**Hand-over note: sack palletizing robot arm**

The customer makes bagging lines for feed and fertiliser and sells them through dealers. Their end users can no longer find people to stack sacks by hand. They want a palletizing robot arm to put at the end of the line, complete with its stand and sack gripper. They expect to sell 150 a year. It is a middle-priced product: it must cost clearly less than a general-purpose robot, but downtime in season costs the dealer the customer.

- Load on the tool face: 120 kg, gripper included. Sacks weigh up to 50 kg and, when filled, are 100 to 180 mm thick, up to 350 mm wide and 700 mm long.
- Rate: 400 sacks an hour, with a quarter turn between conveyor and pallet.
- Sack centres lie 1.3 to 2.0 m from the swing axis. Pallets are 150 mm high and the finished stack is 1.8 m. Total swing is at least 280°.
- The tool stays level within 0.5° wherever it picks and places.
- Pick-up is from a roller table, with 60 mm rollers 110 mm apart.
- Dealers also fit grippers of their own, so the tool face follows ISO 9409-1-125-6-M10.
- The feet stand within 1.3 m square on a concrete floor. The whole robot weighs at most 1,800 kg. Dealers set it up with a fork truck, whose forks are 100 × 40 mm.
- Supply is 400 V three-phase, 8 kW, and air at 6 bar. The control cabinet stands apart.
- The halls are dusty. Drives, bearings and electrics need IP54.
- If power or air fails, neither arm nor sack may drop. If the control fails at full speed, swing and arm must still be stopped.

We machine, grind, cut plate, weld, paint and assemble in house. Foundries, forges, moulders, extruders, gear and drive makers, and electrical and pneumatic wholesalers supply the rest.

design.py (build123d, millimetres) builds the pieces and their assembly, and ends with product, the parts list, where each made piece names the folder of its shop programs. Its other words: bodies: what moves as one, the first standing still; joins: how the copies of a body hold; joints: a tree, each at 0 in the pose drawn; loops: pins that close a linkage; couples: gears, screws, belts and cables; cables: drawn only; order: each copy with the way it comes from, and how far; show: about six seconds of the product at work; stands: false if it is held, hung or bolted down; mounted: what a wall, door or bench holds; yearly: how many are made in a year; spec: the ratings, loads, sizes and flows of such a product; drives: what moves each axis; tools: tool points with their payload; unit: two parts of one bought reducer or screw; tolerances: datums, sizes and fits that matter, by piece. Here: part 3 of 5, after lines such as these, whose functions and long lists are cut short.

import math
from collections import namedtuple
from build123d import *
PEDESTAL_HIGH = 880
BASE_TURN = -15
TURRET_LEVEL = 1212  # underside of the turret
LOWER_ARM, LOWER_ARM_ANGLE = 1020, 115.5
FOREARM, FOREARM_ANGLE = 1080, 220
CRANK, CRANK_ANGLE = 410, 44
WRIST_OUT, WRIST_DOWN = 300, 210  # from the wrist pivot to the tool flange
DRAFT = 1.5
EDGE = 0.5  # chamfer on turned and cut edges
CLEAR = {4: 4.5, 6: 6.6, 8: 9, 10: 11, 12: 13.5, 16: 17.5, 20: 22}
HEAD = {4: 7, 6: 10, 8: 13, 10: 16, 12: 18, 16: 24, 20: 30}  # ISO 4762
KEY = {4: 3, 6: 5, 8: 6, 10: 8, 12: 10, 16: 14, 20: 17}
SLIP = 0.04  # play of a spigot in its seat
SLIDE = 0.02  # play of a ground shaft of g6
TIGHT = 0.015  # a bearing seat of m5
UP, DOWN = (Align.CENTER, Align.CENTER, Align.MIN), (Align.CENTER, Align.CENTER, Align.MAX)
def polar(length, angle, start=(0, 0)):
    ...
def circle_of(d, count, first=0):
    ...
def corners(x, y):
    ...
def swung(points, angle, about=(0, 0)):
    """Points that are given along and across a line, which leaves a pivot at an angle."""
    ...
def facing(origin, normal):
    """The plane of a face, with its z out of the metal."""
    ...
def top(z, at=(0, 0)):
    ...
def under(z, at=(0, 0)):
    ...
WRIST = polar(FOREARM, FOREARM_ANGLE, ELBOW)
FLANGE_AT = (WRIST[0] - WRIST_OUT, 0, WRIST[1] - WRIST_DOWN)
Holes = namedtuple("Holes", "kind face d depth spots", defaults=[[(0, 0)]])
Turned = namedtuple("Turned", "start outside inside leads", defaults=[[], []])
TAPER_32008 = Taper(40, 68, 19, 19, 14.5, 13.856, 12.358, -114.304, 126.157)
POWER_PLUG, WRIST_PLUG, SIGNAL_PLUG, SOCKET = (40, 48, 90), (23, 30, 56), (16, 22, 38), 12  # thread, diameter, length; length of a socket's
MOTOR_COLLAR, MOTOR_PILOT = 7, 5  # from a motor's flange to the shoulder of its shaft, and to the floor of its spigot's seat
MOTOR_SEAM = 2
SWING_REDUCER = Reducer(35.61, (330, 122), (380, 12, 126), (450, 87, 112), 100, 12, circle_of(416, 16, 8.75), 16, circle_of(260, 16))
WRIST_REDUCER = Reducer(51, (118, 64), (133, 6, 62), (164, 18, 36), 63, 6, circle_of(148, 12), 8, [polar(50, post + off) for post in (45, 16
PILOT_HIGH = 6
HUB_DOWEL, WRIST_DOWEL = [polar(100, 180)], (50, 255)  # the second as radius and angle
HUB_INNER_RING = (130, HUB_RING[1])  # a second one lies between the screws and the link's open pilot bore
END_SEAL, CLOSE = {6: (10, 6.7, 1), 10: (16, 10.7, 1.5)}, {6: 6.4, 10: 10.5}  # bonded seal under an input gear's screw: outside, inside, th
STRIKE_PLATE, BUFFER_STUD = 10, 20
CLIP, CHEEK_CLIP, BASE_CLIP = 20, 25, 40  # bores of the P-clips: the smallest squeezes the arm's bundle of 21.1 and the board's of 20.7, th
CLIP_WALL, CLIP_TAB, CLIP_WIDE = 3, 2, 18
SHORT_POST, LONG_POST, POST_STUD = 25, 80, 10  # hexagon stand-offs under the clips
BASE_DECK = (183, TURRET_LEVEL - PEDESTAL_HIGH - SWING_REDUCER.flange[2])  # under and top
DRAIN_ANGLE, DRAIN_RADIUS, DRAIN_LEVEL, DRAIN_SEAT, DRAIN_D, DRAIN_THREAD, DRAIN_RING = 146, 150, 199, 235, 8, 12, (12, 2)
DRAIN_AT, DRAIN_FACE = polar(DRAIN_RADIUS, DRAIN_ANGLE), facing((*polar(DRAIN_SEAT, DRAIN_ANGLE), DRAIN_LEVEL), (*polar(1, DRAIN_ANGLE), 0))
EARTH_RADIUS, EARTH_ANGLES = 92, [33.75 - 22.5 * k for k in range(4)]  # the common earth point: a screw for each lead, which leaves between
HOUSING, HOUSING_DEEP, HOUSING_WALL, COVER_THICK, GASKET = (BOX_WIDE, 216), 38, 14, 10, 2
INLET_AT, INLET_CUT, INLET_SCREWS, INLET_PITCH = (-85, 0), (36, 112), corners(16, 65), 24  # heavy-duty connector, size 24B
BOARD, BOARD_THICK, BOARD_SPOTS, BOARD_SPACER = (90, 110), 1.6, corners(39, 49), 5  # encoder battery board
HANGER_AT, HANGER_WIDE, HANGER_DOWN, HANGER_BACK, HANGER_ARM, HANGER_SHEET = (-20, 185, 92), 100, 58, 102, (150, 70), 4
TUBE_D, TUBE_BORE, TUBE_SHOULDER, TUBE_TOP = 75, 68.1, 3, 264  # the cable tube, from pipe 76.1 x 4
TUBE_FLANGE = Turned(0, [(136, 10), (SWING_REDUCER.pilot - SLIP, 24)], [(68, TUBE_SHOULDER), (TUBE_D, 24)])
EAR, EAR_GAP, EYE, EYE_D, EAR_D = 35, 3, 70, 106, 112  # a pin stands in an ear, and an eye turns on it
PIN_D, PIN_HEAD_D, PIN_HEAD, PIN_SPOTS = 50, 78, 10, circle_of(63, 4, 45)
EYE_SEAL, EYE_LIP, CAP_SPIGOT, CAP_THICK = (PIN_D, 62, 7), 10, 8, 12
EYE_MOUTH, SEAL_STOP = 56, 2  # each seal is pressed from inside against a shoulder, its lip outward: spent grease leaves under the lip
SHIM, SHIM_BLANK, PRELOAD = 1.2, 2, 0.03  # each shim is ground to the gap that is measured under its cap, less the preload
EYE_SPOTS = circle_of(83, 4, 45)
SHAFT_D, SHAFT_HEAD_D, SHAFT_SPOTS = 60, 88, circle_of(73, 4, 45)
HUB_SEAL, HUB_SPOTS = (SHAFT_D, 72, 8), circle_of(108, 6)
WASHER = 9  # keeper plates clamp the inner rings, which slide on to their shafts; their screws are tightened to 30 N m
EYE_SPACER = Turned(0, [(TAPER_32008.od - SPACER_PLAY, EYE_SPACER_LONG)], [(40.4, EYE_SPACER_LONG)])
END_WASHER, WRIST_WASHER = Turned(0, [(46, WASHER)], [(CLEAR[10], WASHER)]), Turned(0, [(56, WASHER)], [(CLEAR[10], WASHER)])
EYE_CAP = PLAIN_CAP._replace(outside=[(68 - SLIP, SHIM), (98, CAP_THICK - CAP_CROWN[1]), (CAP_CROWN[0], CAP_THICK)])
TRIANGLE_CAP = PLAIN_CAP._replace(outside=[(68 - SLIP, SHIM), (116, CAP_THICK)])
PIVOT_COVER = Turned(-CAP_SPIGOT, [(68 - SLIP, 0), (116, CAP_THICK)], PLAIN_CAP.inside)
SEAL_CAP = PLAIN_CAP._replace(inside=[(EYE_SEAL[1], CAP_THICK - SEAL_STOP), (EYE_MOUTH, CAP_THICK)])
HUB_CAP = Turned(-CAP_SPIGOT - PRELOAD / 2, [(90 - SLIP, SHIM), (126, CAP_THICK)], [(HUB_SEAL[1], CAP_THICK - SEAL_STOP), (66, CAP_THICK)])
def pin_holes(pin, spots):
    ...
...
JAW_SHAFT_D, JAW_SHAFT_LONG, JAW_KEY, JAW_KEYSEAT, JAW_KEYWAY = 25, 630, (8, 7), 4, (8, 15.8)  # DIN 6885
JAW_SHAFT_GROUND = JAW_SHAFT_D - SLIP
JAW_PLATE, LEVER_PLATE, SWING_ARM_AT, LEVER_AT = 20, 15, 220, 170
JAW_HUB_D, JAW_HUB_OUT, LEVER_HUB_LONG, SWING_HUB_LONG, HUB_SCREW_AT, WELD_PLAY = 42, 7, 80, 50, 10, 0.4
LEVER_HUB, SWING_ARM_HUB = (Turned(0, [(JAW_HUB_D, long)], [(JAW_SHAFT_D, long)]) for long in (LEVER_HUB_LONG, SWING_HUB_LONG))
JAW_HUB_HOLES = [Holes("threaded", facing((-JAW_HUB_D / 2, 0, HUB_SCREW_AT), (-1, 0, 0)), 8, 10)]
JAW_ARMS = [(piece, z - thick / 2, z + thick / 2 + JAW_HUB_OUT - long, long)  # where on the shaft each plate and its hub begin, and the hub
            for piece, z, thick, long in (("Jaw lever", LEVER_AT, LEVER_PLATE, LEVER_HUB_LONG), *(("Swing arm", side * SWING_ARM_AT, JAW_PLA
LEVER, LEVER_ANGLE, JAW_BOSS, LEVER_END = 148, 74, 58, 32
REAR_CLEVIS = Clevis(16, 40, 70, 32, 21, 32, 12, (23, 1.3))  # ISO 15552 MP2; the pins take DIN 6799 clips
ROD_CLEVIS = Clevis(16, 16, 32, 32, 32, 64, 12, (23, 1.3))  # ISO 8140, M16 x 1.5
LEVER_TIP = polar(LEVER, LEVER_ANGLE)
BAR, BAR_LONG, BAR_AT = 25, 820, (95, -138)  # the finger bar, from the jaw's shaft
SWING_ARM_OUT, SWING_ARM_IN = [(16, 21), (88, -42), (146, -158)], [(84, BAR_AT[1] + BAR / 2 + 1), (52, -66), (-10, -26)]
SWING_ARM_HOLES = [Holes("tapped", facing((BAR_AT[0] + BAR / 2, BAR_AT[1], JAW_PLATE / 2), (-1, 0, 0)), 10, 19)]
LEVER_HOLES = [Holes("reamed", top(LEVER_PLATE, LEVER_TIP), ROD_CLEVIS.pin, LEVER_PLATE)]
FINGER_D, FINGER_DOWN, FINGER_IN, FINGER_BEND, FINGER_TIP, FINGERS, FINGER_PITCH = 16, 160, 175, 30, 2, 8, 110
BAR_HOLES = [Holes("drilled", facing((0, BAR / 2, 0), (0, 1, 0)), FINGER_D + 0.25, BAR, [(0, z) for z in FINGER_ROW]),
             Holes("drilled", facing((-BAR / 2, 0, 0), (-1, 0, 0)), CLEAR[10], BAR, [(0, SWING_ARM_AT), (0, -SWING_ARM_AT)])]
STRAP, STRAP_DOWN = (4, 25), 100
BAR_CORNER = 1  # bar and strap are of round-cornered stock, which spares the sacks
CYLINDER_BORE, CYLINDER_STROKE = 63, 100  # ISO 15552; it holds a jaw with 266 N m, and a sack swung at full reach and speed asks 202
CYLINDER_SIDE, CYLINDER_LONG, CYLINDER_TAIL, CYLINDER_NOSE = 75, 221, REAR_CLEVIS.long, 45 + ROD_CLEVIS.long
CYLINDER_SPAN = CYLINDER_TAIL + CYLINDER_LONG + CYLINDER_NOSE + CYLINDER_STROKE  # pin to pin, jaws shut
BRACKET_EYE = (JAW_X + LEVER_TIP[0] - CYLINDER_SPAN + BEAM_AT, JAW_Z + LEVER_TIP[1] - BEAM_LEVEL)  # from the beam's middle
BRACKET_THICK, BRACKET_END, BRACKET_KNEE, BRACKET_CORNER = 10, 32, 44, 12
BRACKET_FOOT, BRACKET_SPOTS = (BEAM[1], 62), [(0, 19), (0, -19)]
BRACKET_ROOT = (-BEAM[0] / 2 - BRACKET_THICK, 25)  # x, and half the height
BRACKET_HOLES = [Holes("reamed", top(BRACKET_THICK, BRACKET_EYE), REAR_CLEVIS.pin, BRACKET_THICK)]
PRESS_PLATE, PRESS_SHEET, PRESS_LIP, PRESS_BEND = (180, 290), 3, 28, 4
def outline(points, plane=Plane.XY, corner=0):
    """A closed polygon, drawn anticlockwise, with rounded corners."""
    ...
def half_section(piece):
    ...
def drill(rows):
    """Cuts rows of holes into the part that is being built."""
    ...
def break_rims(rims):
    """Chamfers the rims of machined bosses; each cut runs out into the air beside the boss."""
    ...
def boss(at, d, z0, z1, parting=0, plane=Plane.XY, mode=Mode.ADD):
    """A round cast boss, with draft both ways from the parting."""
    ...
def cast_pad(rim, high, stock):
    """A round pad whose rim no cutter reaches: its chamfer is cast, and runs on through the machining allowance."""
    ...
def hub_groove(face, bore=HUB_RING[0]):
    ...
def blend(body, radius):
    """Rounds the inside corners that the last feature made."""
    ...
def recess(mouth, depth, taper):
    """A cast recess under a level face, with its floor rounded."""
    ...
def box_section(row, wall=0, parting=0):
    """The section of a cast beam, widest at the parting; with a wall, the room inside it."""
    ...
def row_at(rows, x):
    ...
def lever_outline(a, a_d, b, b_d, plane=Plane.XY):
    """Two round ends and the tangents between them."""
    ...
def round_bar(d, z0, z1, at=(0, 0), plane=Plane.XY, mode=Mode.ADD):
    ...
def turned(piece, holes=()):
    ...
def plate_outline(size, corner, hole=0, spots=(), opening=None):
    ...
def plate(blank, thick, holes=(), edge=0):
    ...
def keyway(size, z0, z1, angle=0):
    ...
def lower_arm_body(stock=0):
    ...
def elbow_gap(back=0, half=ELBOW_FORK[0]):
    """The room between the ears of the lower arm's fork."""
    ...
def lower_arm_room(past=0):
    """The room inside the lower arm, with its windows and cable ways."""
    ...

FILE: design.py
def make_lower_arm():
    with BuildPart() as arm:
        add(lower_arm_body())
        add(elbow_gap(), mode=Mode.SUBTRACT)
        add(lower_arm_room(), mode=Mode.SUBTRACT)
        drill(ARM_TOOLING + ARM_HOLES)
        hub_groove(top(OUTPUT))
        hub_groove(top(OUTPUT), HUB_INNER_RING[0])
        break_rims(ARM_RIMS)
    return arm.part


def window_cover(hole, at=(0, 0)):
    with BuildPart() as cover:
        with BuildSketch():
            add(plate_outline(WINDOW_COVER, 10, CLEAR[6], WINDOW_SPOTS))
            with Locations(at):
                Circle(hole / 2, mode=Mode.SUBTRACT)
        extrude(amount=WINDOW_THICK)
    return cover.part


def make_window_cover():
    return window_cover(CLEAR[6], WINDOW_POST)


def make_outlet_cover():
    return window_cover(GROMMET_HOLE - 1.5)


def crank_body(stock=0):
    middle, half = Plane.XY.offset(CRANK_MIDDLE), CRANK_PLATE[1] - CRANK_MIDDLE
    with BuildPart() as body:
        extrude(lever_outline((0, 0), CRANK_ENDS[0], (CRANK, 0), CRANK_ENDS[1], middle), half, both=True, taper=DRAFT)
        extrude(outline(CRANK_NOSE, middle, 8), half, both=True, taper=DRAFT)
        boss((0, 0), CRANK_HUB_D, -OUTPUT - stock, CRANK_PLATE[1], CRANK_MIDDLE)
        boss((CRANK, 0), CRANK_EAR_D, CRANK_EAR[0] - stock, CRANK_EAR[1], CRANK_MIDDLE)
        blend(body, 1.5)
    return body.part


def make_crank():
    with BuildPart() as crank:
        add(crank_body())
        drill(CRANK_TOOLING + CRANK_HOLES)
        hub_groove(under(-OUTPUT))
        hub_groove(under(-OUTPUT), HUB_INNER_RING[0])
        break_rims(CRANK_RIMS)
    return crank.part


def bow_body(bow, stock=0):
    """A bowed link of I section with two cross ribs, and an eye at each end."""
    radius = LOWER_ARM ** 2 / 8 / bow.sag + bow.sag / 2
    half = math.degrees(math.asin(LOWER_ARM / 2 / radius))
    centre = (LOWER_ARM / 2, radius - bow.sag, 0)
    with BuildPart() as body:
        revolve(Rot(0, 0, -half) * box_section((0, -bow.deep / 2, bow.deep / 2, -bow.thick / 2, bow.thick / 2, 6)), Axis(centre, (0, 0, 1)), 2 * half)
        mouth = bow.deep / 2 - BOW_FLANGE
        for start, end in BOW_BAYS:
            with BuildSketch(mode=Mode.PRIVATE) as bay:
                with BuildLine():
                    inner, outer = (CenterArc(centre, r, half * (2 * start - 1) - 90, 2 * half * (end - start)) for r in (radius - mouth, radius + mouth))
                    Line(inner @ 0, outer @ 0)
                    Line(inner @ 1, outer @ 1)
                make_face()
                fillet(bay.vertices(), 9)
            hollow = recess(Pos(0, 0, bow.thick / 2) * bay.face(), bow.recess, 15)
            add([hollow, hollow.mirror(Plane.XY)], mode=Mode.SUBTRACT)
        for x, d in ((0, bow.lower_eye), (LOWER_ARM, EYE_D)):
            boss((x, 0), d, bow.off - EYE / 2 - stock, bow.off + EYE / 2 + stock)
            blend(body, 4)
    return body.part


def make_rear_link():
    with BuildPart() as link:
        add(bow_body(REAR_LINK))
        drill(REAR_LINK_TOOLING + REAR_LINK_HOLES)
        break_rims(REAR_LINK_RIMS)
    return link.part


def make_levelling_link():
    with BuildPart() as link:
        add(bow_body(LEVEL_LINK))
        drill(LEVEL_LINK_TOOLING + LEVEL_LINK_HOLES)
        break_rims(LEVEL_LINK_RIMS)
    return link.part


# ================================================================ forearm, triangle and rod
def forearm_body(stock=0):
    with BuildPart() as body:
        loft([box_section(row) for row in FOREARM_ROWS], ruled=True)
        for side in (1, -1):
            extrude(lever_outline(*PANEL[:4], Plane.XY.offset(side * (PANEL[4] - 6))), side * 6, taper=20)
            extrude(lever_outline(*PANEL[:4], Plane.XY.offset(side * (PANEL[4] + 6))), -side * 6, taper=20, mode=Mode.SUBTRACT)  # its round end runs into the slope
        for at, d, half in FOREARM_BOSSES:
            boss(at, d, -half - stock, half + stock)
            blend(body, 4)
        extrude(outline(TAIL_STRIKER, corner=4), STRIKER_HALF, both=True, taper=DRAFT)
    return body.part


def tail_gap():
    with BuildPart() as gap:
        with Locations((TAIL_CROTCH, TAIL[1] - 20, 0)):
            Box(200, 220, 2 * TAIL_FORK[0], align=(Align.MAX, Align.CENTER, Align.CENTER))
        fillet(gap.edges().filter_by(Axis.Y).group_by(Axis.X)[-1], 20)
    return gap.part


def forearm_room(past=0):
    rows = [row for row in FOREARM_ROWS if FOREARM_ROOM[0] < row[0] < FOREARM_ROOM[1]]
    with BuildPart() as room:
        loft([box_section(row, FOREARM_WALL) for row in (row_at(FOREARM_ROWS, FOREARM_ROOM[0]), *rows, row_at(FOREARM_ROWS, FOREARM_ROOM[1]))], ruled=True)
        round_bar(ELBOW_HUB[0] - 14, -ELBOW_HUB[1], ELBOW_HUB[1], mode=Mode.SUBTRACT)
        for side in (top, under):  # the wall keeps its thickness under the flat's end
            round_bar(PANEL[1] + FOREARM_WALL, PANEL[4] - FOREARM_WALL, PANEL[4], plane=side(0, PANEL[0]), mode=Mode.SUBTRACT)
        extrude(lever_outline(SLOT[0], SLOT[2] + 3, SLOT[1], SLOT[2] + 3), PANEL[4] + 1 + past, both=True, taper=DRAFT)
        for x, y, z in (face.origin for face in FOREARM_WAYS):
            boss((x, y), GROMMET_HOLE, z - 1 - past, z + 33)
    return room.part


def make_forearm():
    with BuildPart() as arm:
        add(forearm_body())
        add(tail_gap(), mode=Mode.SUBTRACT)
        add(forearm_room(), mode=Mode.SUBTRACT)
        drill(FOREARM_TOOLING + FOREARM_HOLES)
        break_rims(FOREARM_RIMS)
    return arm.part

def triangle_body(stock=0):
    back, front = TRIANGLE_PLATE
    with BuildPart() as body:
        with BuildSketch(Plane.XY.offset(back)):
            with BuildLine():
                Polyline(TRIANGLE_TOP[2], *TRIANGLE_UNDER[:3])
                ThreePointArc(*TRIANGLE_UNDER[2:])
                Line(TRIANGLE_UNDER[4], TRIANGLE_TOP[0])
                ThreePointArc(*TRIANGLE_TOP)
            make_face()
        extrude(amount=front - back, dir=(0, 0, 1), taper=DRAFT)
        rows = [(TRIANGLE_ARM[0][0] + 8, *TRIANGLE_ARM[0][1:]), *TRIANGLE_ARM]
        loft([outline([(y0, z0), (y1, z0), (y1 - 1, z1), (y0 + 1, z1)], Plane.YZ.offset(x)) for x, y0, y1, z0, z1 in rows], ruled=True)
        ramp = [Vector(x, y, z1) for x, y0, y1, z0, z1 in TRIANGLE_ARM[:2] for y in (y0 + 1, y1 - 1)]
        slope = Plane(ramp[0], z_dir=(ramp[1] - ramp[0]).cross(ramp[2] - ramp[0]))
        edge = outline([tuple(slope.to_local_coords(ramp[k]))[:2] for k in (0, 1, 3, 2)], slope)
        with BuildPart():
            for inset, taper, mode in ((1, 45, Mode.ADD), (1 + TRIANGLE_RIM[0], -45, Mode.SUBTRACT)):
                extrude(offset(edge, -inset, mode=Mode.PRIVATE), TRIANGLE_RIM[1], taper=taper, mode=mode)
        for bay in TRIANGLE_BAYS:
            add(recess(outline(bay, Plane.XY.offset(front), 6).face(), TRIANGLE_RECESS, 8), mode=Mode.SUBTRACT)
        boss((0, 0), TRIANGLE_HUB_D, LEVEL_EAR[1] - TRIANGLE_HUB_LONG, LEVEL_EAR[1] + stock, back)
        boss(TRIANGLE_REAR, EAR_D, LEVEL_EAR[0], LEVEL_EAR[1] + stock, back)
        boss(TRIANGLE_FRONT, HORN_D, ROD_EAR[0] - stock, ROD_EAR[1], ROD_EAR[1])
    return body.part


def make_elbow_triangle():
    with BuildPart() as triangle:
        add(triangle_body())
        drill(TRIANGLE_TOOLING + TRIANGLE_HOLES)
        break_rims(TRIANGLE_RIMS)
    return triangle.part


def make_levelling_rod():
    with BuildPart() as rod:
        with BuildSketch():
            Circle(ROD_D / 2)
            Circle(ROD_D / 2 - ROD_WALL, mode=Mode.SUBTRACT)
        extrude(amount=FOREARM / 2 - ROD_SOCKET, both=True)
    return rod.part


def make_rod_eye():
    return turned(ROD_EYE, ROD_EYE_HOLES)


# ================================================================ wrist
def wrist_plan(wall, level):
    """Round about J4 in front, and straight back to the fork."""
    with BuildSketch(Plane.XY.offset(level)) as plan:
        Circle(WRIST_D / 2 - wall)
        Rectangle(WRIST_OUT + 100, WRIST_D - 2 * wall, align=(Align.MIN, Align.CENTER))
    return plan.sketch


def wrist_body(stock=0):
    with BuildPart() as body:
        extrude(wrist_plan(0, WRIST_FLOOR[0]), 400)
        fillet(body.edges().group_by(Axis.Z)[0].sort_by(Axis.X)[:-1], 12)
        extrude(wrist_plan(WRIST_WALL, WRIST_FLOOR[1]), 400, mode=Mode.SUBTRACT)
        fillet(body.edges().filter_by_position(Axis.Z, WRIST_FLOOR[1], WRIST_FLOOR[1]).sort_by(Axis.X)[:-1], 8)
        with BuildSketch(Plane.XZ):
            with BuildLine():
                Polyline(WRIST_SWEEP[2], (-WRIST_D, HORN[1] - 30), (-WRIST_D, WRIST_FLOOR[0] - 1), (WRIST_FLOOR_END, WRIST_FLOOR[0] - 1), (WRIST_OUT, -60), WRIST_SWEEP[0])
                ThreePointArc(*WRIST_SWEEP)
            make_face()
        extrude(amount=WRIST_D, both=True, mode=Mode.INTERSECT)
        extrude(outline([(WRIST_SLOPE[0][0], 400), *WRIST_SLOPE, (WRIST_D, WRIST_LOW_WALL), (WRIST_D, 400)], Plane.YZ), 400, both=True, mode=Mode.SUBTRACT)
        with Locations((WRIST_FLOOR_END, 0, 0)):
            Box(200, WRIST_D - 2 * WRIST_WALL, 200, align=(Align.MIN, Align.CENTER, Align.CENTER), mode=Mode.SUBTRACT)
        extrude(outline(WRIST_WINDOW, Plane.XZ, 8), WRIST_D, dir=(0, -1, 0), mode=Mode.SUBTRACT)
        with BuildSketch(Plane.XZ.offset(WRIST_RIM_SIDE[0])):  # the rim from the pivot up to the horn
            with BuildLine(mode=Mode.PRIVATE):
                sweep_line = ThreePointArc(*[(x - 6, z - 8) for x, z in WRIST_SWEEP])
            SlotArc(sweep_line, WRIST_RIM)
        extrude(amount=WRIST_RIM_SIDE[1] - WRIST_RIM_SIDE[0], dir=(0, -1, 0))
        for side in (1, -1):
            round_bar(WRIST_EAR_D, *sorted((side * WRIST_FORK[0], side * (WRIST_FORK[1] + stock))), (WRIST_OUT, 0), Plane.XZ)
        round_bar(HORN_D + 6, 0, ROD_EAR[0] + 2, HORN, Plane.XZ, Mode.SUBTRACT)  # room for the pin's head
        cast_pad(HORN_RIM, ROD_EAR[1] - ROD_EAR[0], stock)
        extrude(outline([(HORN[0] - 30, HORN[1] - 25), (-45, 90), (10, 90), (10, 200), (HORN[0] + 25, HORN[1])], Plane.XZ.offset(WRIST_RIM_SIDE[0])), 19, dir=(0, -1, 0))  # web under the horn
        round_bar(60, 0, 10, plane=HOSE_EYE, mode=Mode.SUBTRACT)  # flat for the hose eye
        round_bar(BARREL_D, BARREL_END - stock, WRIST_FLOOR[0] + 5)
        blend(body, 3)
        cast_pad(WRIST_PAD_RIM, MOTOR_SEAT - WRIST_FLOOR[1], stock)
    return body.part


def make_wrist_housing():
    with BuildPart() as housing:
        add(wrist_body())
        round_bar(WRIST_REDUCER.case[0] - 6, BARREL_END, MOTOR_SEAT - 30, mode=Mode.SUBTRACT)  # grease room
        drill(WRIST_DRAINS + WRIST_TOOLING + WRIST_HOLES)
        break_rims(WRIST_RIMS)
    return housing.part


def make_tool_flange():
    return turned(TOOL_FLANGE, TOOL_FLANGE_HOLES + J4_DRAIN_HOLES)


# ================================================================ pins, sleeves and caps
def make_link_pin():
    return turned(LINK_PIN, pin_holes(LINK_PIN, PIN_SPOTS))


def make_crank_pin():
    with BuildPart() as pin:
        revolve(half_section(CRANK_PIN_STEPS), Axis.Z)
        shoulders = [pin.edges().filter_by(GeomType.CIRCLE).filter_by_position(Axis.Z, z - 0.1, z + 0.1) for d, z in CRANK_PIN_STEPS.outside[:-1]]
        fillet([edges.sort_by(SortBy.RADIUS)[0] for edges in shoulders], CRANK_PIN_ROOT)
        drill(pin_holes(CRANK_PIN_STEPS, CRANK_PIN_SPOTS))
    return pin.part


def make_tail_shaft():
    return turned(TAIL_SHAFT, pin_holes(TAIL_SHAFT, PIN_SPOTS))


def make_elbow_shaft():
    return turned(ELBOW_SHAFT, pin_holes(ELBOW_SHAFT, SHAFT_SPOTS))


def make_wrist_shaft():
    return turned(WRIST_SHAFT, pin_holes(WRIST_SHAFT, SHAFT_SPOTS))


def make_tail_sleeve():
    return turned(TAIL_SLEEVE)


def make_elbow_sleeve():
    return turned(ELBOW_SLEEVE)


def make_wrist_sleeve():
    return turned(WRIST_SLEEVE)


def make_eye_spacer():
    return turned(EYE_SPACER)


def make_elbow_spacer():
    return turned(ELBOW_SPACER)


def make_wrist_spacer():
    return turned(WRIST_SPACER)


def make_keeper_plate():
    return turned(END_WASHER)


def make_wrist_keeper_plate():
    return turned(WRIST_WASHER)


def make_crank_keeper_plate():
    return turned(CRANK_WASHER)


def make_crank_eye_cap():
    return turned(CRANK_CAP, CRANK_CAP_HOLES)


def make_eye_cap():
    return turned(EYE_CAP, EYE_CAP_HOLES)


def make_pivot_cover():
    return turned(PIVOT_COVER, SEAL_CAP_HOLES)


def make_triangle_cap():
    return turned(TRIANGLE_CAP, EYE_CAP_HOLES)


def make_seal_cap():
    return turned(SEAL_CAP, SEAL_CAP_HOLES)


def make_hub_cap():
    return turned(HUB_CAP, HUB_CAP_HOLES)


def shim(cap, spots):
    """Sets the preload of a pair of taper roller bearings."""
    with BuildPart() as ring:
        with BuildSketch():
            Circle(cap.outside[1][0] / 2)
            Circle(round(cap.outside[0][0]) / 2 + 1, mode=Mode.SUBTRACT)
            with Locations(*spots):
                Circle(3.5, mode=Mode.SUBTRACT)
        extrude(amount=SHIM)
    return ring.part


def make_eye_shim():
    return shim(EYE_CAP, EYE_SPOTS)


def make_crank_shim():
    return shim(CRANK_CAP, CRANK_EYE_SPOTS)


def make_hub_shim():
    return shim(HUB_CAP, HUB_SPOTS)


# ================================================================ gripper
def make_gripper_adapter():
    return turned(ADAPTER, ADAPTER_HOLES)


def gripper_plate_blank():
    return plate_outline(TOP_PLATE, 8)


def make_gripper_plate():
    return plate(gripper_plate_blank(), TOP_PLATE_THICK, TOP_PLATE_HOLES, EDGE)


def beam_section():
    slot = outline([(4.1, 1), *BEAM_SLOT[1:], *((-x, y) for x, y in BEAM_SLOT[:0:-1]), (-4.1, 1)])
    with BuildSketch() as section:
        RectangleRounded(*BEAM, 3)
        for turn in range(4):
            add(Rot(0, 0, 90 * turn) * Pos(0, BEAM[1 - turn % 2] / 2) * slot, mode=Mode.SUBTRACT)
        with Locations(*BEAM_CORES):
            Circle(3.4, mode=Mode.SUBTRACT)
        with Locations(*corners(*BEAM_VOID[:2])):
            RectangleRounded(*BEAM_VOID[2:], 1.5, mode=Mode.SUBTRACT)
    return section.sketch


def make_gripper_beam():
    with BuildPart() as beam:
        extrude(beam_section(), BEAM_LONG / 2, both=True)
        drill(BEAM_HOLES)
    return beam.part


def make_end_bar():
    with BuildPart() as bar:
        Box(TOP_PLATE[0], BEAM[1], BEAM[0])
        chamfer(bar.edges(), EDGE)
        with BuildSketch(END_BAR_POCKET_FACE):
            SlotOverall(*END_BAR_POCKET[:2])
        extrude(amount=-END_BAR_POCKET[2], mode=Mode.SUBTRACT)
        chamfer(bar.edges(Select.LAST).group_by(Axis.Z)[0], EDGE)
        drill(END_BAR_HOLES)
    return bar.part


def make_jaw_shaft():
    with BuildPart() as shaft:
        Cylinder(JAW_SHAFT_GROUND / 2, JAW_SHAFT_LONG)
        chamfer(shaft.edges().filter_by(GeomType.CIRCLE), EDGE)
        with BuildSketch(facing((0, JAW_SHAFT_D / 2 - JAW_KEYSEAT, 0), (0, 1, 0))):
            for piece, plate_at, hub_at, long in JAW_ARMS:
                with Locations((0, -hub_at - long / 2)):
                    SlotOverall(long, JAW_KEY[0], rotation=90)
        extrude(amount=JAW_KEY[1], mode=Mode.SUBTRACT)
    return shaft.part


def swing_arm_blank():
    seat = BAR_AT[0] + BAR / 2
    with BuildSketch() as blank:
        with BuildLine():
            ThreePointArc(*SWING_ARM_IN[::-1])
            Polyline(SWING_ARM_IN[0], (seat, SWING_ARM_IN[0][1]), (seat, SWING_ARM_OUT[2][1]), SWING_ARM_OUT[2])
            ThreePointArc(*SWING_ARM_OUT[::-1])
            Line(SWING_ARM_OUT[0], SWING_ARM_IN[2])
        make_face()
        Circle(JAW_BOSS / 2)
        Circle((JAW_HUB_D + WELD_PLAY) / 2, mode=Mode.SUBTRACT)
    return blank.sketch


def make_swing_arm():
    return plate(swing_arm_blank(), JAW_PLATE, SWING_ARM_HOLES)


def jaw_lever_blank():
    with BuildSketch() as blank:
        add(lever_outline((0, 0), JAW_BOSS, LEVER_TIP, LEVER_END))
        Circle((JAW_HUB_D + WELD_PLAY) / 2, mode=Mode.SUBTRACT)
    return blank.sketch


def make_jaw_lever():
    return plate(jaw_lever_blank(), LEVER_PLATE, LEVER_HOLES)


def keyed_hub(size):
    with BuildPart() as hub:
        revolve(half_section(size), Axis.Z)
        keyway(JAW_KEYWAY, 0, size.outside[0][1], 90)
        drill(JAW_HUB_HOLES)
    return hub.part


def make_jaw_lever_hub():
    return keyed_hub(LEVER_HUB)


def make_swing_arm_hub():
    return keyed_hub(SWING_ARM_HUB)


def cylinder_bracket_blank():
    """From the foot back under the cylinder, and up to the eye."""
    (x, y), (root, half), r = BRACKET_EYE, BRACKET_ROOT, BRACKET_END / 2
    with BuildSketch() as blank:
        with BuildLine():
            eye = ThreePointArc((x + r, y), (x, y + r), (x - r, y))
            back = FilletPolyline(eye @ 1, (x - r, y - BRACKET_KNEE - 6), (x + 4, 0), (root, -half), radius=2 * BRACKET_CORNER)
            knee = FilletPolyline((root, half), (x + r, y - BRACKET_KNEE), eye @ 0, radius=BRACKET_CORNER)
            Line(back @ 1, knee @ 0)
        make_face()
    return blank.sketch


def make_cylinder_bracket():
    return plate(cylinder_bracket_blank(), BRACKET_THICK, BRACKET_HOLES)


def make_bracket_foot():
    return plate(plate_outline(BRACKET_FOOT, 5, CLEAR[8], BRACKET_SPOTS), BRACKET_THICK)


def make_finger_bar():
    with BuildPart() as bar:
        Box(BAR, BAR, BAR_LONG)
        fillet(bar.edges().filter_by(Axis.Z), BAR_CORNER)
        drill(BAR_HOLES)
    return bar.part


def make_finger():
    with BuildPart() as finger:
        with BuildLine() as path:
            FilletPolyline((0, BAR / 2), (0, -FINGER_DOWN), (-FINGER_IN, -FINGER_DOWN), radius=FINGER_BEND)
        with BuildSketch(Plane.XZ.offset(-BAR / 2)):
            Circle(FINGER_D / 2)
        sweep(path=path.line)
        chamfer([edge for face in finger.faces().filter_by(GeomType.PLANE) for edge in face.edges()], FINGER_TIP)
    return finger.part


def make_finger_strap():
    with BuildPart() as strap:
        Box(*STRAP, BAR_LONG)
        fillet(strap.edges().filter_by(Axis.Z), BAR_CORNER)
    return strap.part


def make_press_plate():
    half = PRESS_PLATE[0] / 2
    with BuildPart() as part:
        with BuildSketch(Plane.XZ) as channel:
            Rectangle(2 * half, PRESS_LIP, align=(Align.CENTER, Align.MIN))
            fillet(channel.vertices().group_by(Axis.Y)[0], PRESS_BEND + PRESS_SHEET)
            with Locations((0, PRESS_SHEET)):
                RectangleRounded(2 * (half - PRESS_SHEET), 2 * PRESS_LIP, PRESS_BEND, align=(Align.CENTER, Align.MIN), mode=Mode.SUBTRACT)
        extrude(amount=PRESS_PLATE[1] / 2, both=True)
        drill([Holes("drilled", under(0), CLEAR[8], PRESS_SHEET, PRESS_SPOTS)])
    return part.part


# ================================================================ bought: motors; z = 0 is the flange's face, and the shaft points to -z
def motor_sockets(motor):
    """The faces of the power and the encoder socket, on the motor's -y side."""
    return [facing((0, -motor.side / 2 - 4, z), (0, -1, 0)) for z in (motor.long - 42, motor.long + motor.cap_long / 2)]


def motor_insides(motor):
    """Stator diameter, air gap diameter, and from and to of the stator and of the brake."""
    return motor.side - 24, round(0.54 * motor.side), (motor.flange + 14, motor.long - motor.side / 2), (motor.long - motor.side / 2 + 12, motor.long - 16)


def make_motor_housing(motor):
    bore, gap, stator, brake = motor_insides(motor)
    spots = circle_of(motor.circle, 4, 45)
    with BuildPart() as housing:
        with BuildSketch():
            RectangleRounded(motor.side, motor.side, 14)
        extrude(amount=motor.long)
        chamfer(housing.edges().group_by(Axis.Z)[-1], 5)
        with BuildSketch(*(Plane.XY.offset(z) for z in stator)):  # seams between the stator's frame and the end shields
            Rectangle(motor.side, motor.side)
            RectangleRounded(motor.side - MOTOR_SEAM, motor.side - MOTOR_SEAM, 14, mode=Mode.SUBTRACT)
        extrude(amount=MOTOR_SEAM, mode=Mode.SUBTRACT)
        with BuildSketch(Plane.XY.offset(motor.flange)):  # flutes for the key
            with Locations(*circle_of(motor.circle + 56, 4, 45)):
                RectangleRounded(40 + 2 * motor.screw, 40 + 2 * motor.screw, motor.screw)
        extrude(amount=motor.long, mode=Mode.SUBTRACT)
        with BuildSketch(Plane.XY.offset(motor.long - 5)):  # encoder cap
            Circle(motor.cap / 2)
            Rectangle(36, motor.side / 2 + 4, align=(Align.CENTER, Align.MAX))
        extrude(amount=motor.cap_long + 5)
        chamfer(housing.edges().group_by(Axis.Z)[-1], 4)
        round_bar(motor.spigot - SLIDE, -4, 0)
        for face, (thread, d, long) in zip(motor_sockets(motor), (motor.plug, SIGNAL_PLUG)):
            round_bar(d - 2, -6, 0, plane=face)
            round_bar(thread, 0, SOCKET, plane=face)
        round_bar(bore, motor.flange + 4, motor.long - 16, mode=Mode.SUBTRACT)
        round_bar(motor.cap - 16, motor.long, motor.long + motor.cap_long - 6, mode=Mode.SUBTRACT)
        round_bar(motor.shaft + 5.1, -4, motor.long, mode=Mode.SUBTRACT)
        drill([Holes("drilled", top(motor.flange), CLEAR[motor.screw], motor.flange, spots)])
    return housing.part


def ring(outside, inside, z0, z1):
    with BuildPart() as part:
        with BuildSketch(Plane.XY.offset(z0)):
            Circle(outside / 2)
            Circle(inside / 2, mode=Mode.SUBTRACT)
        extrude(amount=z1 - z0)
    return part.part


def make_motor_stator(motor):
    bore, gap, stator, brake = motor_insides(motor)
    return ring(bore, gap + 1, *stator)


def make_motor_brake(motor):
    bore, gap, stator, brake = motor_insides(motor)
    return ring(bore - 10, motor.shaft + 5.4, *brake)


def make_motor_encoder(motor):
    return ring(58, 10.2, motor.long, motor.long + 20)


def key_level(motor):
    return -(motor.reach + MOTOR_COLLAR) / 2


def make_motor_rotor(motor):
    bore, gap, stator, brake = motor_insides(motor)
    with BuildPart() as rotor:
        steps = [(motor.shaft, -MOTOR_COLLAR), (motor.shaft + 5, stator[0]), (gap - 1, stator[1]), (motor.shaft + 5, motor.long - 2), (10, motor.long + 16)]
        revolve(half_section(Turned(-motor.reach, steps)), Axis.Z)
        with BuildSketch(Plane.YZ.offset(motor.shaft / 2 - 0.625 * motor.key[1])):
            with Locations((0, key_level(motor))):
                SlotOverall(motor.key[2], motor.key[0], rotation=90)
        extrude(amount=motor.key[1], mode=Mode.SUBTRACT)
        round_bar(motor.end_screw, -motor.reach, 22 - motor.reach, mode=Mode.SUBTRACT)
    return rotor.part


def make_plug(thread, d, long):
    with BuildPart() as plug:
        revolve(outline([(thread / 2, 0), (d / 2, 0), (d / 2, 18), (d / 2 - 3, 20), (d / 2 - 3, long - 14), (d / 4, long), (0, long), (0, SOCKET + 1), (thread / 2, SOCKET + 1)], Plane.XZ), Axis.Z)
    return plug.part


def plug_elbow(d):
    """The plane in which the outlet of an angled plug starts; it points along -y."""
    return Plane((0, 0, SOCKET + 8 + d / 2), x_dir=(1, 0, 0), z_dir=(0, -1, 0))


def make_angled_plug(thread, d, long):
    r, out = d / 2, long - d / 2
    with BuildPart() as plug:
        revolve(outline([(thread / 2, 0), (r, 0), (r, 18), (r - 2, 20), (r - 2, d + 17), (r - 5, d + 20), (0, d + 20), (0, SOCKET + 1), (thread / 2, SOCKET + 1)], Plane.XZ), Axis.Z)
        round_bar(d - 8, 0, out - 10, plane=plug_elbow(d))
        with Locations(plug_elbow(d).offset(out - 10)):
            Cone(r - 4, d / 4, 10, align=UP)
    return plug.part


# ================================================================ bought: cycloidal reducers
def o_ring_of(reducer):
    """Bore, cord and level of the O-ring on the case's spigot."""
    d, z0, z1 = reducer.case
    return (d - 8, 5, z1 - 6) if d > 200 else (d - 5, 3, z1 - 6)


def main_bearings(reducer, mode):
    """The two rows of balls go with the carrier, and their tracks are cut into the case."""
    d, z0, z1 = reducer.case
    ball = 0.15 * (d - reducer.carrier[0])
    with Locations((0, 0, z0 + 2 * ball + 2), (0, 0, z1 - 2 * ball - 2)):
        add(Solid.make_torus(reducer.carrier[0] / 2, ball + 0.05 * (mode == Mode.SUBTRACT)), mode=mode)


def make_reducer_case(reducer):
    (d, z0, z1), (flange, low, high) = reducer.case, reducer.flange
    bore, cord, level = o_ring_of(reducer)
    with BuildPart() as case:
        steps = [(d, low), (flange, high), (d, level - 0.67 * cord), (bore, level + 0.67 * cord), (d, z1)]
        revolve(half_section(Turned(z0, [(size - SLIDE * (size == d), z) for size, z in steps], [(reducer.carrier[0] + 0.1, z1)])), Axis.Z)
        main_bearings(reducer, Mode.SUBTRACT)
        drill([Holes("drilled", top(high), CLEAR[reducer.case_screw], high - low, reducer.case_spots)])
    return case.part


def carrier_section(reducer, inside=()):
    return half_section(Turned(-PILOT_HIGH, [(reducer.pilot - SLIP, 0), reducer.carrier], inside))


def make_swing_carrier():
    with BuildPart() as carrier:
        revolve(carrier_section(SWING_REDUCER, [(TUBE_D + 0.2, SLEEVE_FOOT - 2), (GEAR_BEARING[1] - 6, SLEEVE_FOOT), (GEAR_BEARING[1], SLEEVE_FOOT + GEAR_BEARING[2]), (140, SWING_REDUCER.carrier[1])]), Axis.Z)
        main_bearings(SWING_REDUCER, Mode.ADD)
        drill([Holes("sunk", under(0), 16, 30, SWING_REDUCER.spots), Holes("drilled", under(0, DRAIN_AT), DRAIN_D, SWING_REDUCER.carrier[1])])
    return carrier.part


def make_swing_input():
    face = SWING_REDUCER.flange[2] + GEAR_LEVEL
    steps = [(GEAR_BEARING[0] + TIGHT, SLEEVE_FOOT + GEAR_BEARING[2]), (GEAR_COLLAR, 61), (138, 116), (132, face), (GEAR_PILOT - SLIDE, face + 5)]
    return turned(Turned(SLEEVE_FOOT, steps, [(GEAR_BORE, face + 5)]), [Holes("sunk", top(face), 8, 18, GEAR_SPOTS)])


def make_through_carrier(reducer, hole, dowels=()):
    """A carrier that is screwed to its link from the motor's side."""
    high = reducer.carrier[1]
    with BuildPart() as carrier:
        revolve(carrier_section(reducer), Axis.Z)
        main_bearings(reducer, Mode.ADD)
        drill([Holes("sunk", top(high), hole, 0.7 * high), Holes("drilled", top(high), CLEAR[reducer.screw], high, reducer.spots),
               Holes("sunk", top(high), HEAD[reducer.screw] + 2, 19, reducer.spots), Holes("dowel", under(0), 12 + SLIP, 12, dowels)])
    return carrier.part


def make_wrist_carrier():
    high = WRIST_REDUCER.carrier[1]
    with BuildPart() as carrier:
        revolve(carrier_section(WRIST_REDUCER), Axis.Z)
        main_bearings(WRIST_REDUCER, Mode.ADD)
        drill([Holes("sunk", top(high), WRIST_SEAL[0] + 2, 44), Holes("sunk", under(0), WRIST_REDUCER.screw, 20, WRIST_REDUCER.spots), Holes("dowel", under(0, polar(*WRIST_DOWEL)), 8, 9),
               Holes("drilled", under(0, J4_DRAIN_AT), J4_DRAIN_D, high)])
    return carrier.part


def make_input_gear(motor, hub):
    """The reducer's input gear, bored for the motor's shaft; z as on the motor."""
    tip = -motor.reach
    with BuildPart() as gear:
        revolve(half_section(Turned(tip - 40, [(0.7 * hub, tip - 10), (hub, -MOTOR_COLLAR)],
                                    [(HEAD[motor.end_screw] + 2, tip - 22), (motor.end_screw - 2, tip - 2), (motor.shaft, -MOTOR_COLLAR)])), Axis.Z)
        drill([Holes("drilled", top(tip - 2), CLOSE[motor.end_screw], 20)])  # its mouth stays sharp, and carries the seal's lip
        keyway((motor.key[0], motor.shaft / 2 + 0.42 * motor.key[1]), tip - 2, 0)
    return gear.part


# ================================================================ bought: bearings and seals
def make_taper_cup(size):
    slope = math.tan(math.radians(size.angle))
    with BuildPart() as cup:
        Cylinder(size.od / 2, size.cup, align=UP)
        chamfer(cup.edges().filter_by(GeomType.CIRCLE).sort_by(Axis.Z)[0], 0.8)
        Cone(0.04 - size.apex * slope, 0.04 + (size.cup - size.apex) * slope, size.cup, align=UP, mode=Mode.SUBTRACT)
    return cup.part

def make_taper_cone(size):
    half = math.radians(size.angle - size.lean)
    slope, long = math.tan(math.radians(size.lean) - half), 0.66 * size.cone
    front, low, high = size.wide - size.cone, size.wide - 0.87 * size.cone, size.wide - 0.19 * size.cone
    small, large = (low - size.apex) * slope + 0.3, (high - size.apex) * slope + 0.3
    r = size.bore / 2
    with BuildPart() as cone:
        revolve(outline([(r, front + 1), (r + 1, front), (small + 0.5, front), (small + 0.5, low), (small, low), (large, high), (large + 2, high), (large + 2, size.wide), (r + 0.8, size.wide), (r, size.wide - 0.8)], Plane.XZ), Axis.Z)
        roller = [(size.reach + x, (size.reach + x) * y) for x, y in corners(long / 2, math.tan(half))]
        revolve(outline(swung(roller, 90 - size.lean, (0, size.apex)), Plane.XZ), Axis.Z)
    return cone.part


def make_ball_ring(size, outer):
    bore, od, wide = size
    middle, ball = (bore + od) / 4, 0.15 * (od - bore)
    with BuildPart() as part:
        steps = ([(od, wide)], [(2 * middle + ball, wide)]) if outer else ([(2 * middle - ball, wide)], [(bore, wide)])
        revolve(half_section(Turned(0, *steps)), Axis.Z)
        with Locations((0, 0, wide / 2)):  # the row of balls goes with the inner ring
            Torus(middle, ball + 0.03 * outer, mode=Mode.SUBTRACT if outer else Mode.ADD)
    return part.part


def make_lip_seal(size):
    r, out, wide = size[0] / 2, size[1] / 2, size[2]
    with BuildPart() as seal:
        revolve(outline([(out - 0.6, 0), (out, 0.8), (out, wide - 0.8), (out - 0.6, wide), (out - 2.5, wide), (out - 2.5, 2.2), (r + 2.6, 2.2), (r + 3, wide - 1), (r + 1.8, wide - 0.4),
                         (r, 0.72 * wide), (r + 1.4, 2.2), (r + 1.6, 0)], Plane.XZ), Axis.Z)
    return seal.part


def make_o_ring(bore, cord):
    with BuildPart() as seal:
        Torus((bore + cord) / 2, cord / 2)
    return seal.part


def make_bonded_seal(d):
    outside, inside, thick = END_SEAL[d]
    return ring(outside, inside, 0, thick)


def make_pillow_block():
    """The shaft lies along z, and the foot faces +y."""
    with BuildPart() as block:
        with Locations((0, BLOCK_HIGH, 0)):
            Box(BLOCK_FOOT[0], BLOCK_FOOT[2], BLOCK_FOOT[1], align=(Align.CENTER, Align.MAX, Align.CENTER))
        fillet(block.edges().filter_by(Axis.Y), 8)
        with BuildSketch():
            Circle(34.5)
            Trapezoid(76, 24, 80, rotation=180, align=(Align.CENTER, Align.MAX))
        extrude(amount=13.5, both=True)
        round_bar(33.8, -20, 20, mode=Mode.SUBTRACT)
        Torus(19.5, 4.03, mode=Mode.SUBTRACT)
        drill([Holes("drilled", facing((0, BLOCK_HIGH, 0), (0, 1, 0)), 13, BLOCK_FOOT[2], circle_of(BLOCK_BOLTS, 2))])
    return block.part


def make_pillow_block_insert():
    with BuildPart() as insert:
        revolve(half_section(Turned(-14, [(33.7, 22)], [(JAW_SHAFT_D, 22)])), Axis.Z)
        Torus(19.5, 4)
        round_bar(6, 0, 20, (0, BLOCK_SET_SCREW), Plane.XZ, Mode.SUBTRACT)
    return insert.part


# ================================================================ bought: fasteners and small parts
def hexagon(flats, z0, z1, mode=Mode.ADD):
    with BuildSketch(Plane.XY.offset(z0)) as sketch:
        RegularPolygon(flats / 2, 6, major_radius=False)
    extrude(sketch.sketch, z1 - z0, mode=mode)


def screw(d, long, head, key):
    """A shank and a head, given as (radius, z) from the shank to the top, with a hexagon socket."""
    crown = head[-1][1]
    with BuildPart() as part:
        revolve(outline([(0, -long), (d / 2 - 0.6, -long), (d / 2, 0.6 - long), *head, (0, crown)], Plane.XZ), Axis.Z)
        hexagon(key, crown - 0.62 * key, crown, Mode.SUBTRACT)
    return part.part


def make_cap_screw(d, long):
    return screw(d, long, [(d / 2, 0), (HEAD[d] / 2, 0), (HEAD[d] / 2, 0.9 * d), (HEAD[d] / 2 - 0.09 * d, d)], KEY[d])


def make_button_screw(d, long):
    return screw(d, long, [(d / 2, 0), (0.875 * d, 0), (0.875 * d, 0.08 * d), (0.72 * d, 0.33 * d), (0.42 * d, 0.55 * d)], d / 2 + 1)


def make_countersunk_screw(d, long):
    return screw(d, long, [(d / 2, -0.62 * d), (1.12 * d, 0)], d / 2 + 1)


def make_set_screw(d, long):
    return screw(d, long, [(d / 2, 0)], d / 2)


def make_round_pin(d, long):
    """The lower half is pressed in, and the upper half slides."""
    return turned(Turned(0, [(d + TIGHT, long / 2), (d - SLIDE, long)]))


def make_diamond_pin(d, long):
    """The upper half is relieved along x, so that it only clocks what a pilot or a round pin centres."""
    with BuildPart() as pin:
        add(make_round_pin(d, long))
        with BuildSketch(Plane.XY.offset(long / 2)):
            Circle(d)
            Polygon((0.45 * d, 0), (0, 0.7 * d), (-0.45 * d, 0), (0, -0.7 * d), mode=Mode.SUBTRACT)
        extrude(amount=long, mode=Mode.SUBTRACT)
    return pin.part


def make_key(wide, high, long):
    with BuildPart() as key:
        with BuildSketch():
            SlotOverall(long, wide, rotation=90)
        extrude(amount=high)
    return key.part


def make_grease_nipple(d):
    with BuildPart() as nipple:
        revolve(outline([(0, 2 - d), (d / 2, 2 - d), (d / 2, 3), (2.4, 5), (2.4, 6.5), (3.25, 7.5), (3.25, 8.5), (2, 10), (0, 10)], Plane.XZ), Axis.Z)
        hexagon(d + 1, 0, 3)
    return nipple.part


def make_buffer(size):
    with BuildPart() as buffer:
        Cylinder(size.d / 2, size.high - STRIKE_PLATE, align=UP)
        round_bar(size.d - 2, size.high - STRIKE_PLATE, size.high)
        chamfer(buffer.edges().sort_by(Axis.Z)[-1], 2)
        Cylinder(size.stud / 2, BUFFER_STUD, align=DOWN)
    return buffer.part


def clip_middle(d):
    """From the foot of a P-clip's screw to the middle of its loop: across, and up."""
    return d / 2 + CLIP_WALL + 6, d / 2 + CLIP_WALL + 0.5


def make_cable_clip(d):
    with BuildPart() as clip:
        with BuildSketch(Plane.YZ):
            with Locations((-8, 0)):
                Rectangle(8 + clip_middle(d)[0], CLIP_TAB, align=Align.MIN)
            with Locations(clip_middle(d)):
                Circle(d / 2 + CLIP_WALL)
                Circle(d / 2, mode=Mode.SUBTRACT)
        extrude(amount=CLIP_WIDE / 2, both=True)
        drill([Holes("drilled", top(CLIP_TAB), CLEAR[6], CLIP_TAB)])
    return clip.part


def make_stand_off(long):
    with BuildPart() as post:
        hexagon(10, 0, long)
        round_bar(6, -POST_STUD, 0)
        drill([Holes("sunk", top(long), 6, 13)])
    return post.part


def make_lock_nut():
    with BuildPart() as nut:
        hexagon(10, 0, 5.2)
        round_bar(9.4, 5.2, 7)
        drill([Holes("drilled", top(7), 6, 7)])
    return nut.part


def make_tube_bushing():
    """Rounds the lower mouth of the cable tube."""
    r = TUBE_FLANGE.inside[0][0] / 2 + 0.02
    with BuildPart() as bushing:
        revolve(outline([(r - 2.5, 12), (r, 12), (r, 0), (r + 6, 0), (r + 6, -6), (r - 2.5, -6)], Plane.XZ), Axis.Z)
        fillet(bushing.edges().filter_by(GeomType.CIRCLE).group_by(Axis.Z)[0].sort_by(SortBy.RADIUS)[0], 5)
    return bushing.part


def make_grommet():
    """Lines a cable way; z = 0 is the outer face."""
    r = GROMMET_HOLE / 2
    with BuildPart() as grommet:
        revolve(outline([(r - 4, -FOREARM_WALL), (r - 0.4, -FOREARM_WALL), (r - 0.7, 0), (r + 5, 0), (r + 4, 4), (r - 2, 4), (r - 4, 2)], Plane.XZ), Axis.Z)
    return grommet.part


def make_hose_eye():
    with BuildPart() as eye:
        Cone(10, 7, 8, align=UP)
        Cylinder(5, 14, align=DOWN)
        with Locations(Plane.YZ.location * Pos(0, 24)):
            Torus(17.5, 4.5)
    return eye.part


def make_slot_nut():
    with BuildPart() as nut:
        side = [(3.9, 1.2), (3.9, 0), (6.75, 0), (6.75, -4), (4.35, -6.4)]
        extrude(outline([*side, *((-y, z) for y, z in side[::-1])], Plane.YZ), 11, both=True)
        Cylinder(4, 20, mode=Mode.SUBTRACT)
    return nut.part


def make_clevis_pin(size):
    r, groove, end = size.pin / 2 - 0.03, (-size.wide - 0.2, -size.wide - 0.25 - size.clip[1]), -size.wide - 5
    with BuildPart() as pin:
        revolve(outline([(0, 3), (r + 3, 3), (r + 3, 0), (r, 0), (r, groove[0]), *((size.groove / 2, z) for z in groove), (r, groove[1]), (r, end + 1), (r - 1, end), (0, end)], Plane.XZ), Axis.Z)
    return pin.part


def make_e_clip(size):
    with BuildPart() as clip:
        with BuildSketch():
            Circle(size.clip[0] / 2)
            Circle(size.groove / 2, mode=Mode.SUBTRACT)
            Rectangle(size.clip[0], 0.86 * size.groove, align=(Align.MIN, Align.CENTER), mode=Mode.SUBTRACT)
        extrude(amount=size.clip[1])
    return clip.part


def make_grease_plug():
    return screw(8, 8, [(4, 0), (7, 0), (7, 3), (6, 4)], 4)


def make_cable_entry():
    return turned(ENTRY, [Holes("drilled", top(ENTRY.outside[0][1]), CLEAR[4], ENTRY.outside[0][1], ENTRY_SPOTS),
                          *(Holes("drilled", top(ENTRY.outside[1][1]), d, ENTRY.outside[1][1], [LANE_SPOTS[key]]) for key, (angle, d) in LANES.items())])


def make_earth_terminal():
    with BuildPart() as terminal:
        with BuildSketch():
            Circle(6)
            Rectangle(14, 4.8, align=(Align.MIN, Align.CENTER))
            Circle(3.2, mode=Mode.SUBTRACT)
        extrude(amount=1)
        round_bar(6.7, 13, 26.5, (0, 3.4), Plane.YZ)
    return terminal.part


# ================================================================ bought: connectors and pneumatics
def make_power_inlet():
    with BuildPart() as inlet:
        extrude(plate_outline((43, 140), 4, CLEAR[4], INLET_SCREWS), 4)
        extrude(plate_outline((43, 120), 5), 28)
        extrude(plate_outline((34, 104), 5), -COVER_THICK - 8)
        with Locations((0, 0, 28)):
            Box(34, 104, 14, align=DOWN, mode=Mode.SUBTRACT)
    return inlet.part


def make_power_hood():
    with BuildPart() as hood:
        extrude(outline([(-60, 0), (60, 0), (60, 30), (46, 72), (-46, 72), (-60, 30)], Plane.YZ), 21.5, both=True)
        fillet(hood.edges().filter_by(Axis.X).filter_by_position(Axis.Z, 20, 80), 8)
        Box(34, 104, 13, align=DOWN)
        hexagon(43, 72, 84)
        round_bar(40, 84, 98)
    return hood.part


def make_bulkhead(d, long):
    """A round socket or air coupling that is screwed through a panel."""
    with BuildPart() as part:
        revolve(half_section(Turned(-COVER_THICK - 6, [(d, 0), (d + 2, long)])), Axis.Z)
        hexagon(d + 6, 0, 6)
    return part.part


CYLINDER_PORTS = [(CYLINDER_TAIL + 16, CYLINDER_SIDE / 2 + 14), (CYLINDER_TAIL + CYLINDER_LONG - 16, CYLINDER_SIDE / 2 + 14)]


REED_FOOT = [(1.5, 0), (-1.5, 0), (-3, -3), (3, -3)]  # a dovetail in the barrel holds the switches; their clamp screws are not drawn


def clevis(size, x, way):
    """A fork round a pin along z at x; its root lies that way along x."""
    round_bar(size.high, -size.wide / 2, size.wide / 2, (x, 0))
    with Locations((x + way * size.long / 2, 0, 0)):
        Box(size.long, size.high, size.wide)
    with Locations((x, 0, 0)):
        Box(2 * size.throat, 2 * size.high, size.gap, mode=Mode.SUBTRACT)
    round_bar(size.pin, -size.wide, size.wide, (x, 0), mode=Mode.SUBTRACT)


def make_jaw_cylinder():
    """From the rear pin along x."""
    front = CYLINDER_TAIL + CYLINDER_LONG
    with BuildPart() as body:
        clevis(REAR_CLEVIS, 0, 1)
        for x0, x1, side in ((REAR_CLEVIS.throat, CYLINDER_TAIL + 33, CYLINDER_SIDE), (CYLINDER_TAIL, front, CYLINDER_SIDE - 4), (front - 33, front, CYLINDER_SIDE)):
            with BuildSketch(Plane.YZ.offset(x0)):
                RectangleRounded(side, side, 7)
            extrude(amount=x1 - x0)
        round_bar(45, front, front + 27, plane=Plane.YZ)
        for x, y in CYLINDER_PORTS:  # pilot-operated check valves with flow controls
            round_bar(20, -y, -28, (x, 0), Plane.XZ)
        round_bar(CYLINDER_BORE, CYLINDER_TAIL + 33, front - 33, plane=Plane.YZ, mode=Mode.SUBTRACT)
        round_bar(20.1, front - 33, front + 27, plane=Plane.YZ, mode=Mode.SUBTRACT)
        extrude(outline([(y, z + CYLINDER_SIDE / 2 - 2) for y, z in REED_FOOT], Plane.YZ.offset(CYLINDER_TAIL + 33)), CYLINDER_LONG - 66, mode=Mode.SUBTRACT)
    return body.part


def make_jaw_cylinder_rod():
    with BuildPart() as rod:
        clevis(ROD_CLEVIS, CYLINDER_SPAN, -1)
        round_bar(CYLINDER_BORE - 0.1, CYLINDER_TAIL + 33 + CYLINDER_STROKE, CYLINDER_TAIL + CYLINDER_LONG - 33, plane=Plane.YZ)
        round_bar(20, CYLINDER_TAIL + CYLINDER_LONG - 33, CYLINDER_SPAN - ROD_CLEVIS.long, plane=Plane.YZ)
        with BuildSketch(Plane.YZ.offset(CYLINDER_SPAN - ROD_CLEVIS.long)):  # lock nut: the clevis sets where the jaw shuts
            RegularPolygon(12, 6, major_radius=False)
        extrude(amount=-8)
    return rod.part


def make_reed_switch():
    with BuildPart() as switch:
        Box(26, 6, 5, align=UP)
        extrude(outline(REED_FOOT, Plane.YZ), 13, both=True)
    return switch.part


def make_press_cylinder():
    high = PRESS_BODY[2]
    with BuildPart() as body:
        Box(*PRESS_BODY, align=DOWN)
        chamfer(body.edges().filter_by(Axis.Z), 3)
        round_bar(32, 10 - high, 19 + PRESS_STROKE - high, mode=Mode.SUBTRACT)
        drill([Holes("sunk", under(-high), 16.1, 10), Holes("sunk", under(-high), 20.1, high - 1, [(0, 41), (0, -41)]), Holes("sunk", top(0), 8, 17, PRESS_SPOTS)])
    return body.part


def make_press_slide():
    """The rod, the two guide rods and their yoke, drawn in."""
    high = PRESS_BODY[2]
    with BuildPart() as slide:
        with Locations((0, 0, -high - 4)):
            Box(44, 110, 12, align=DOWN)
        round_bar(16, -high - 4, 10 + PRESS_STROKE - high)
        round_bar(31.9, 10 + PRESS_STROKE - high, 19 + PRESS_STROKE - high)
        for y in (41, -41):
            round_bar(20, -high - 4, -3, (0, y))
        drill([Holes("drilled", top(-high - 4), 8, 12, PRESS_SPOTS)])
    return slide.part


def make_solenoid_valve():
    with BuildPart() as valve:
        Box(*VALVE, align=UP)
        with Locations((0, 0, 1)):
            Box(29, 169, 20, align=UP)  # pilots and coils
        for y, (x0, x1) in ((11, (0, 32)), (-11, (0, 32)), (0, (-36, 0))):  # push-in fittings: two twin outlets, and a tee at the inlet, its spare end plugged
            round_bar(17, x0, x1, (y, VALVE[2] / 2), Plane.YZ)
        round_bar(14, -VALVE_INLET[1], VALVE_INLET[1], (VALVE_INLET[0], VALVE[2] / 2), Plane.XZ)
        drill([Holes("drilled", top(VALVE[2]), CLEAR[4], VALVE[2], VALVE_SPOTS)])
    return valve.part


def make_air_block():
    with BuildPart() as block:
        extrude(plate_outline(AIR_BLOCK[:2], 2), AIR_BLOCK[2])
        round_bar(14, -AIR_BLOCK[0] / 2 - 12, AIR_BLOCK[0] / 2 + 12, (0, AIR_BLOCK[2] / 2), Plane.YZ)  # an outlet to each valve
        round_bar(18, AIR_BLOCK[2], AIR_INLET[1] + 10, (AIR_INLET[0], 0))
        round_bar(16, 0, 20, plane=AIR_MOUTH.offset(-20))
        round_bar(20, AIR_BLOCK[2], AIR_SWITCH[1], (AIR_SWITCH[0], 0))
        drill([Holes("drilled", top(AIR_BLOCK[2]), CLEAR[4], AIR_BLOCK[2], AIR_BLOCK_SPOTS)])
    return block.part


def make_sensor_box():
    with BuildPart() as box:
        extrude(plate_outline(SENSOR_BOX[:2], 5, CLEAR[4], SENSOR_BOX_SPOTS), SENSOR_BOX[2])
        for x in SENSOR_SOCKETS:
            round_bar(9, SENSOR_BOX[2], SENSOR_BOX[2] + 10, (x, 0))
    return box.part


# ================================================================ places of the copies, in the order of assembly
Copy = namedtuple("Copy", "name piece body place")
COPIES, JOINS = [], []
FLIP = Rot(0, 180, 0)
FLOOR = Rot(0, 0, BASE_TURN)
BASE = FLOOR * Pos(0, 0, PEDESTAL_HIGH)
UNDER_DECK = BASE * under(BASE_DECK[0]).location
EARTHS = [UNDER_DECK * Rot(0, 0, angle) * Pos(EARTH_RADIUS, 0) for angle in EARTH_ANGLES]
HANGER = BASE * facing(HANGER_AT, (0, -1, 0)).location
BATTERY_BOARD = HANGER * under(-BOARD_SPACER).location
TURRET = Pos(0, 0, TURRET_LEVEL)
HAND = Pos(FLANGE_AT[0], 0, WRIST[1])
TOOL = Pos(*FLANGE_AT) * Rot(0, 0, BASE_TURN)


def link(at, angle=0, z=0):
    return Plane.XZ.location * Pos(*at, z) * Rot(0, 0, angle)


def lift(z):
    return Pos(0, 0, z)


def point(frame, *at):
    return [round(v, 3) for v in (frame * Pos(*at)).position]


def way(frame, *along):
    return [round(v, 6) for v in (frame * Pos(*along)).position - frame.position]


def put(piece, body, frame, travel, spots=((0, 0),), along=(0, 0, 1), join=None):
    """Places copies, and gives their step: they come in along the frame's z, from +z if travel is positive."""
    names = []
    for spot in spots:
        names.append(f"{piece}-{sum(copy.piece == piece for copy in COPIES) + 1}")
        COPIES.append(Copy(names[-1], piece, body, frame * (spot if isinstance(spot, Location) else Pos(*spot))))
        if join:
            JOINS.extend([names[-1], other, join[0]] for other in join[1:])
    return {"put": names, "from": way(frame, *(math.copysign(1, travel) * v for v in along)), "travel": abs(travel)}


def last(piece):
    return [copy.name for copy in COPIES if copy.piece == piece][-1]


def unit(parts, frame, travel, along=(0, 0, 1)):
    """The parts of one bought unit, each with its body."""
    steps = [put(piece, body, frame, travel, along=along) for piece, body in parts]
    return {**steps[0], "put": [step["put"][0] for step in steps]}


def group(name, steps, *moves):
    """Built aside, then brought in; the moves run from its place outward."""
    length = math.hypot(*moves[0])
    entry = {"path": list(moves)} if len(moves) > 1 else {"from": [v / length for v in moves[0]], "travel": round(length)}
    return [{"group": name, "steps": steps}, {"put": ["@" + name], **entry}]


def screws(d, long, body, frame, spots=((0, 0),), kind="Cap screw"):
    return put(f"{kind} M{d}x{long}", body, frame, long + d + 8, spots)


def bearing(name, outer, inner, frame, travel):
    return unit([(f"{name} outer ring", outer), (f"{name} inner ring", inner)], frame, travel)


def eye_pack(eye, body, pin_body, frame):
    """Seal, bearings and spacer of an eye; z runs from the seal's side to the cap's."""
    return [put("Eye seal", body, frame * lift(SEAL_STOP + EYE_SEAL[2]) * FLIP, -EYE, join=("press", eye)),
            bearing("Eye bearing", body, pin_body, frame * lift(EYE_LIP), EYE),
            put("Eye spacer", pin_body, frame * lift(EYE_LIP + TAPER_32008.wide), EYE),
            bearing("Eye bearing", body, pin_body, frame * lift(EYE - CAP_SPIGOT) * FLIP, -EYE)]


def keeper(body, frame, piece="Keeper plate"):
    return [put(piece, body, frame, 20), screws(10, 25, body, frame * lift(WASHER), kind="Thread lock button screw")]


def cap(piece, body, frame, kind="Eye", spots=EYE_SPOTS):
    """A cap on its shim, with its grease nipple; z = 0 is the face that it closes."""
    return [put(f"{kind} shim", body, frame, 20), *cover(piece, body, frame, spots), put("Grease nipple M6", body, frame * lift(CAP_THICK), 10)]


def cover(piece, body, frame, spots=EYE_SPOTS):
    return [put(piece, body, frame, 20), screws(6, 16, body, frame * lift(CAP_THICK - 6.5), spots)]


def sealed_cap(piece, kind, body, frame, seal, spots):
    """The cap of an eye or a hub that the shaft passes through."""
    sealed = [put(piece, body, frame, 20), put(f"{kind} seal", body, frame * lift(CAP_THICK - SEAL_STOP - seal[2]), -30, join=("press", last(piece)))]
    return [put(f"{kind} shim", body, frame, 20), *group(last(piece).lower() + " with seal", sealed, way(frame, 0, 0, 20)), screws(6, 16, body, frame * lift(CAP_THICK - 6.5), spots)]


CLIPS = {}
HANGING = Rot(0, 0, 180)  # the two clips at the wrist hang under their screws, which leads the harness across the pivot's axis


def clip(name, body, frame, post=0, d=CLIP):
    """A P-clip, screwed to a face or to a stand-off; the cables run along its x."""
    steps, seat = [put(f"Stand-off {post}", body, frame, 20)] if post else [], frame * lift(post)
    CLIPS[name] = (body, seat * Pos(0, *clip_middle(d)))
    return steps + [put(f"Cable clip {d}", body, seat, 10), screws(6, 12, body, seat * lift(CLIP_TAB), kind="Thread lock screw")]
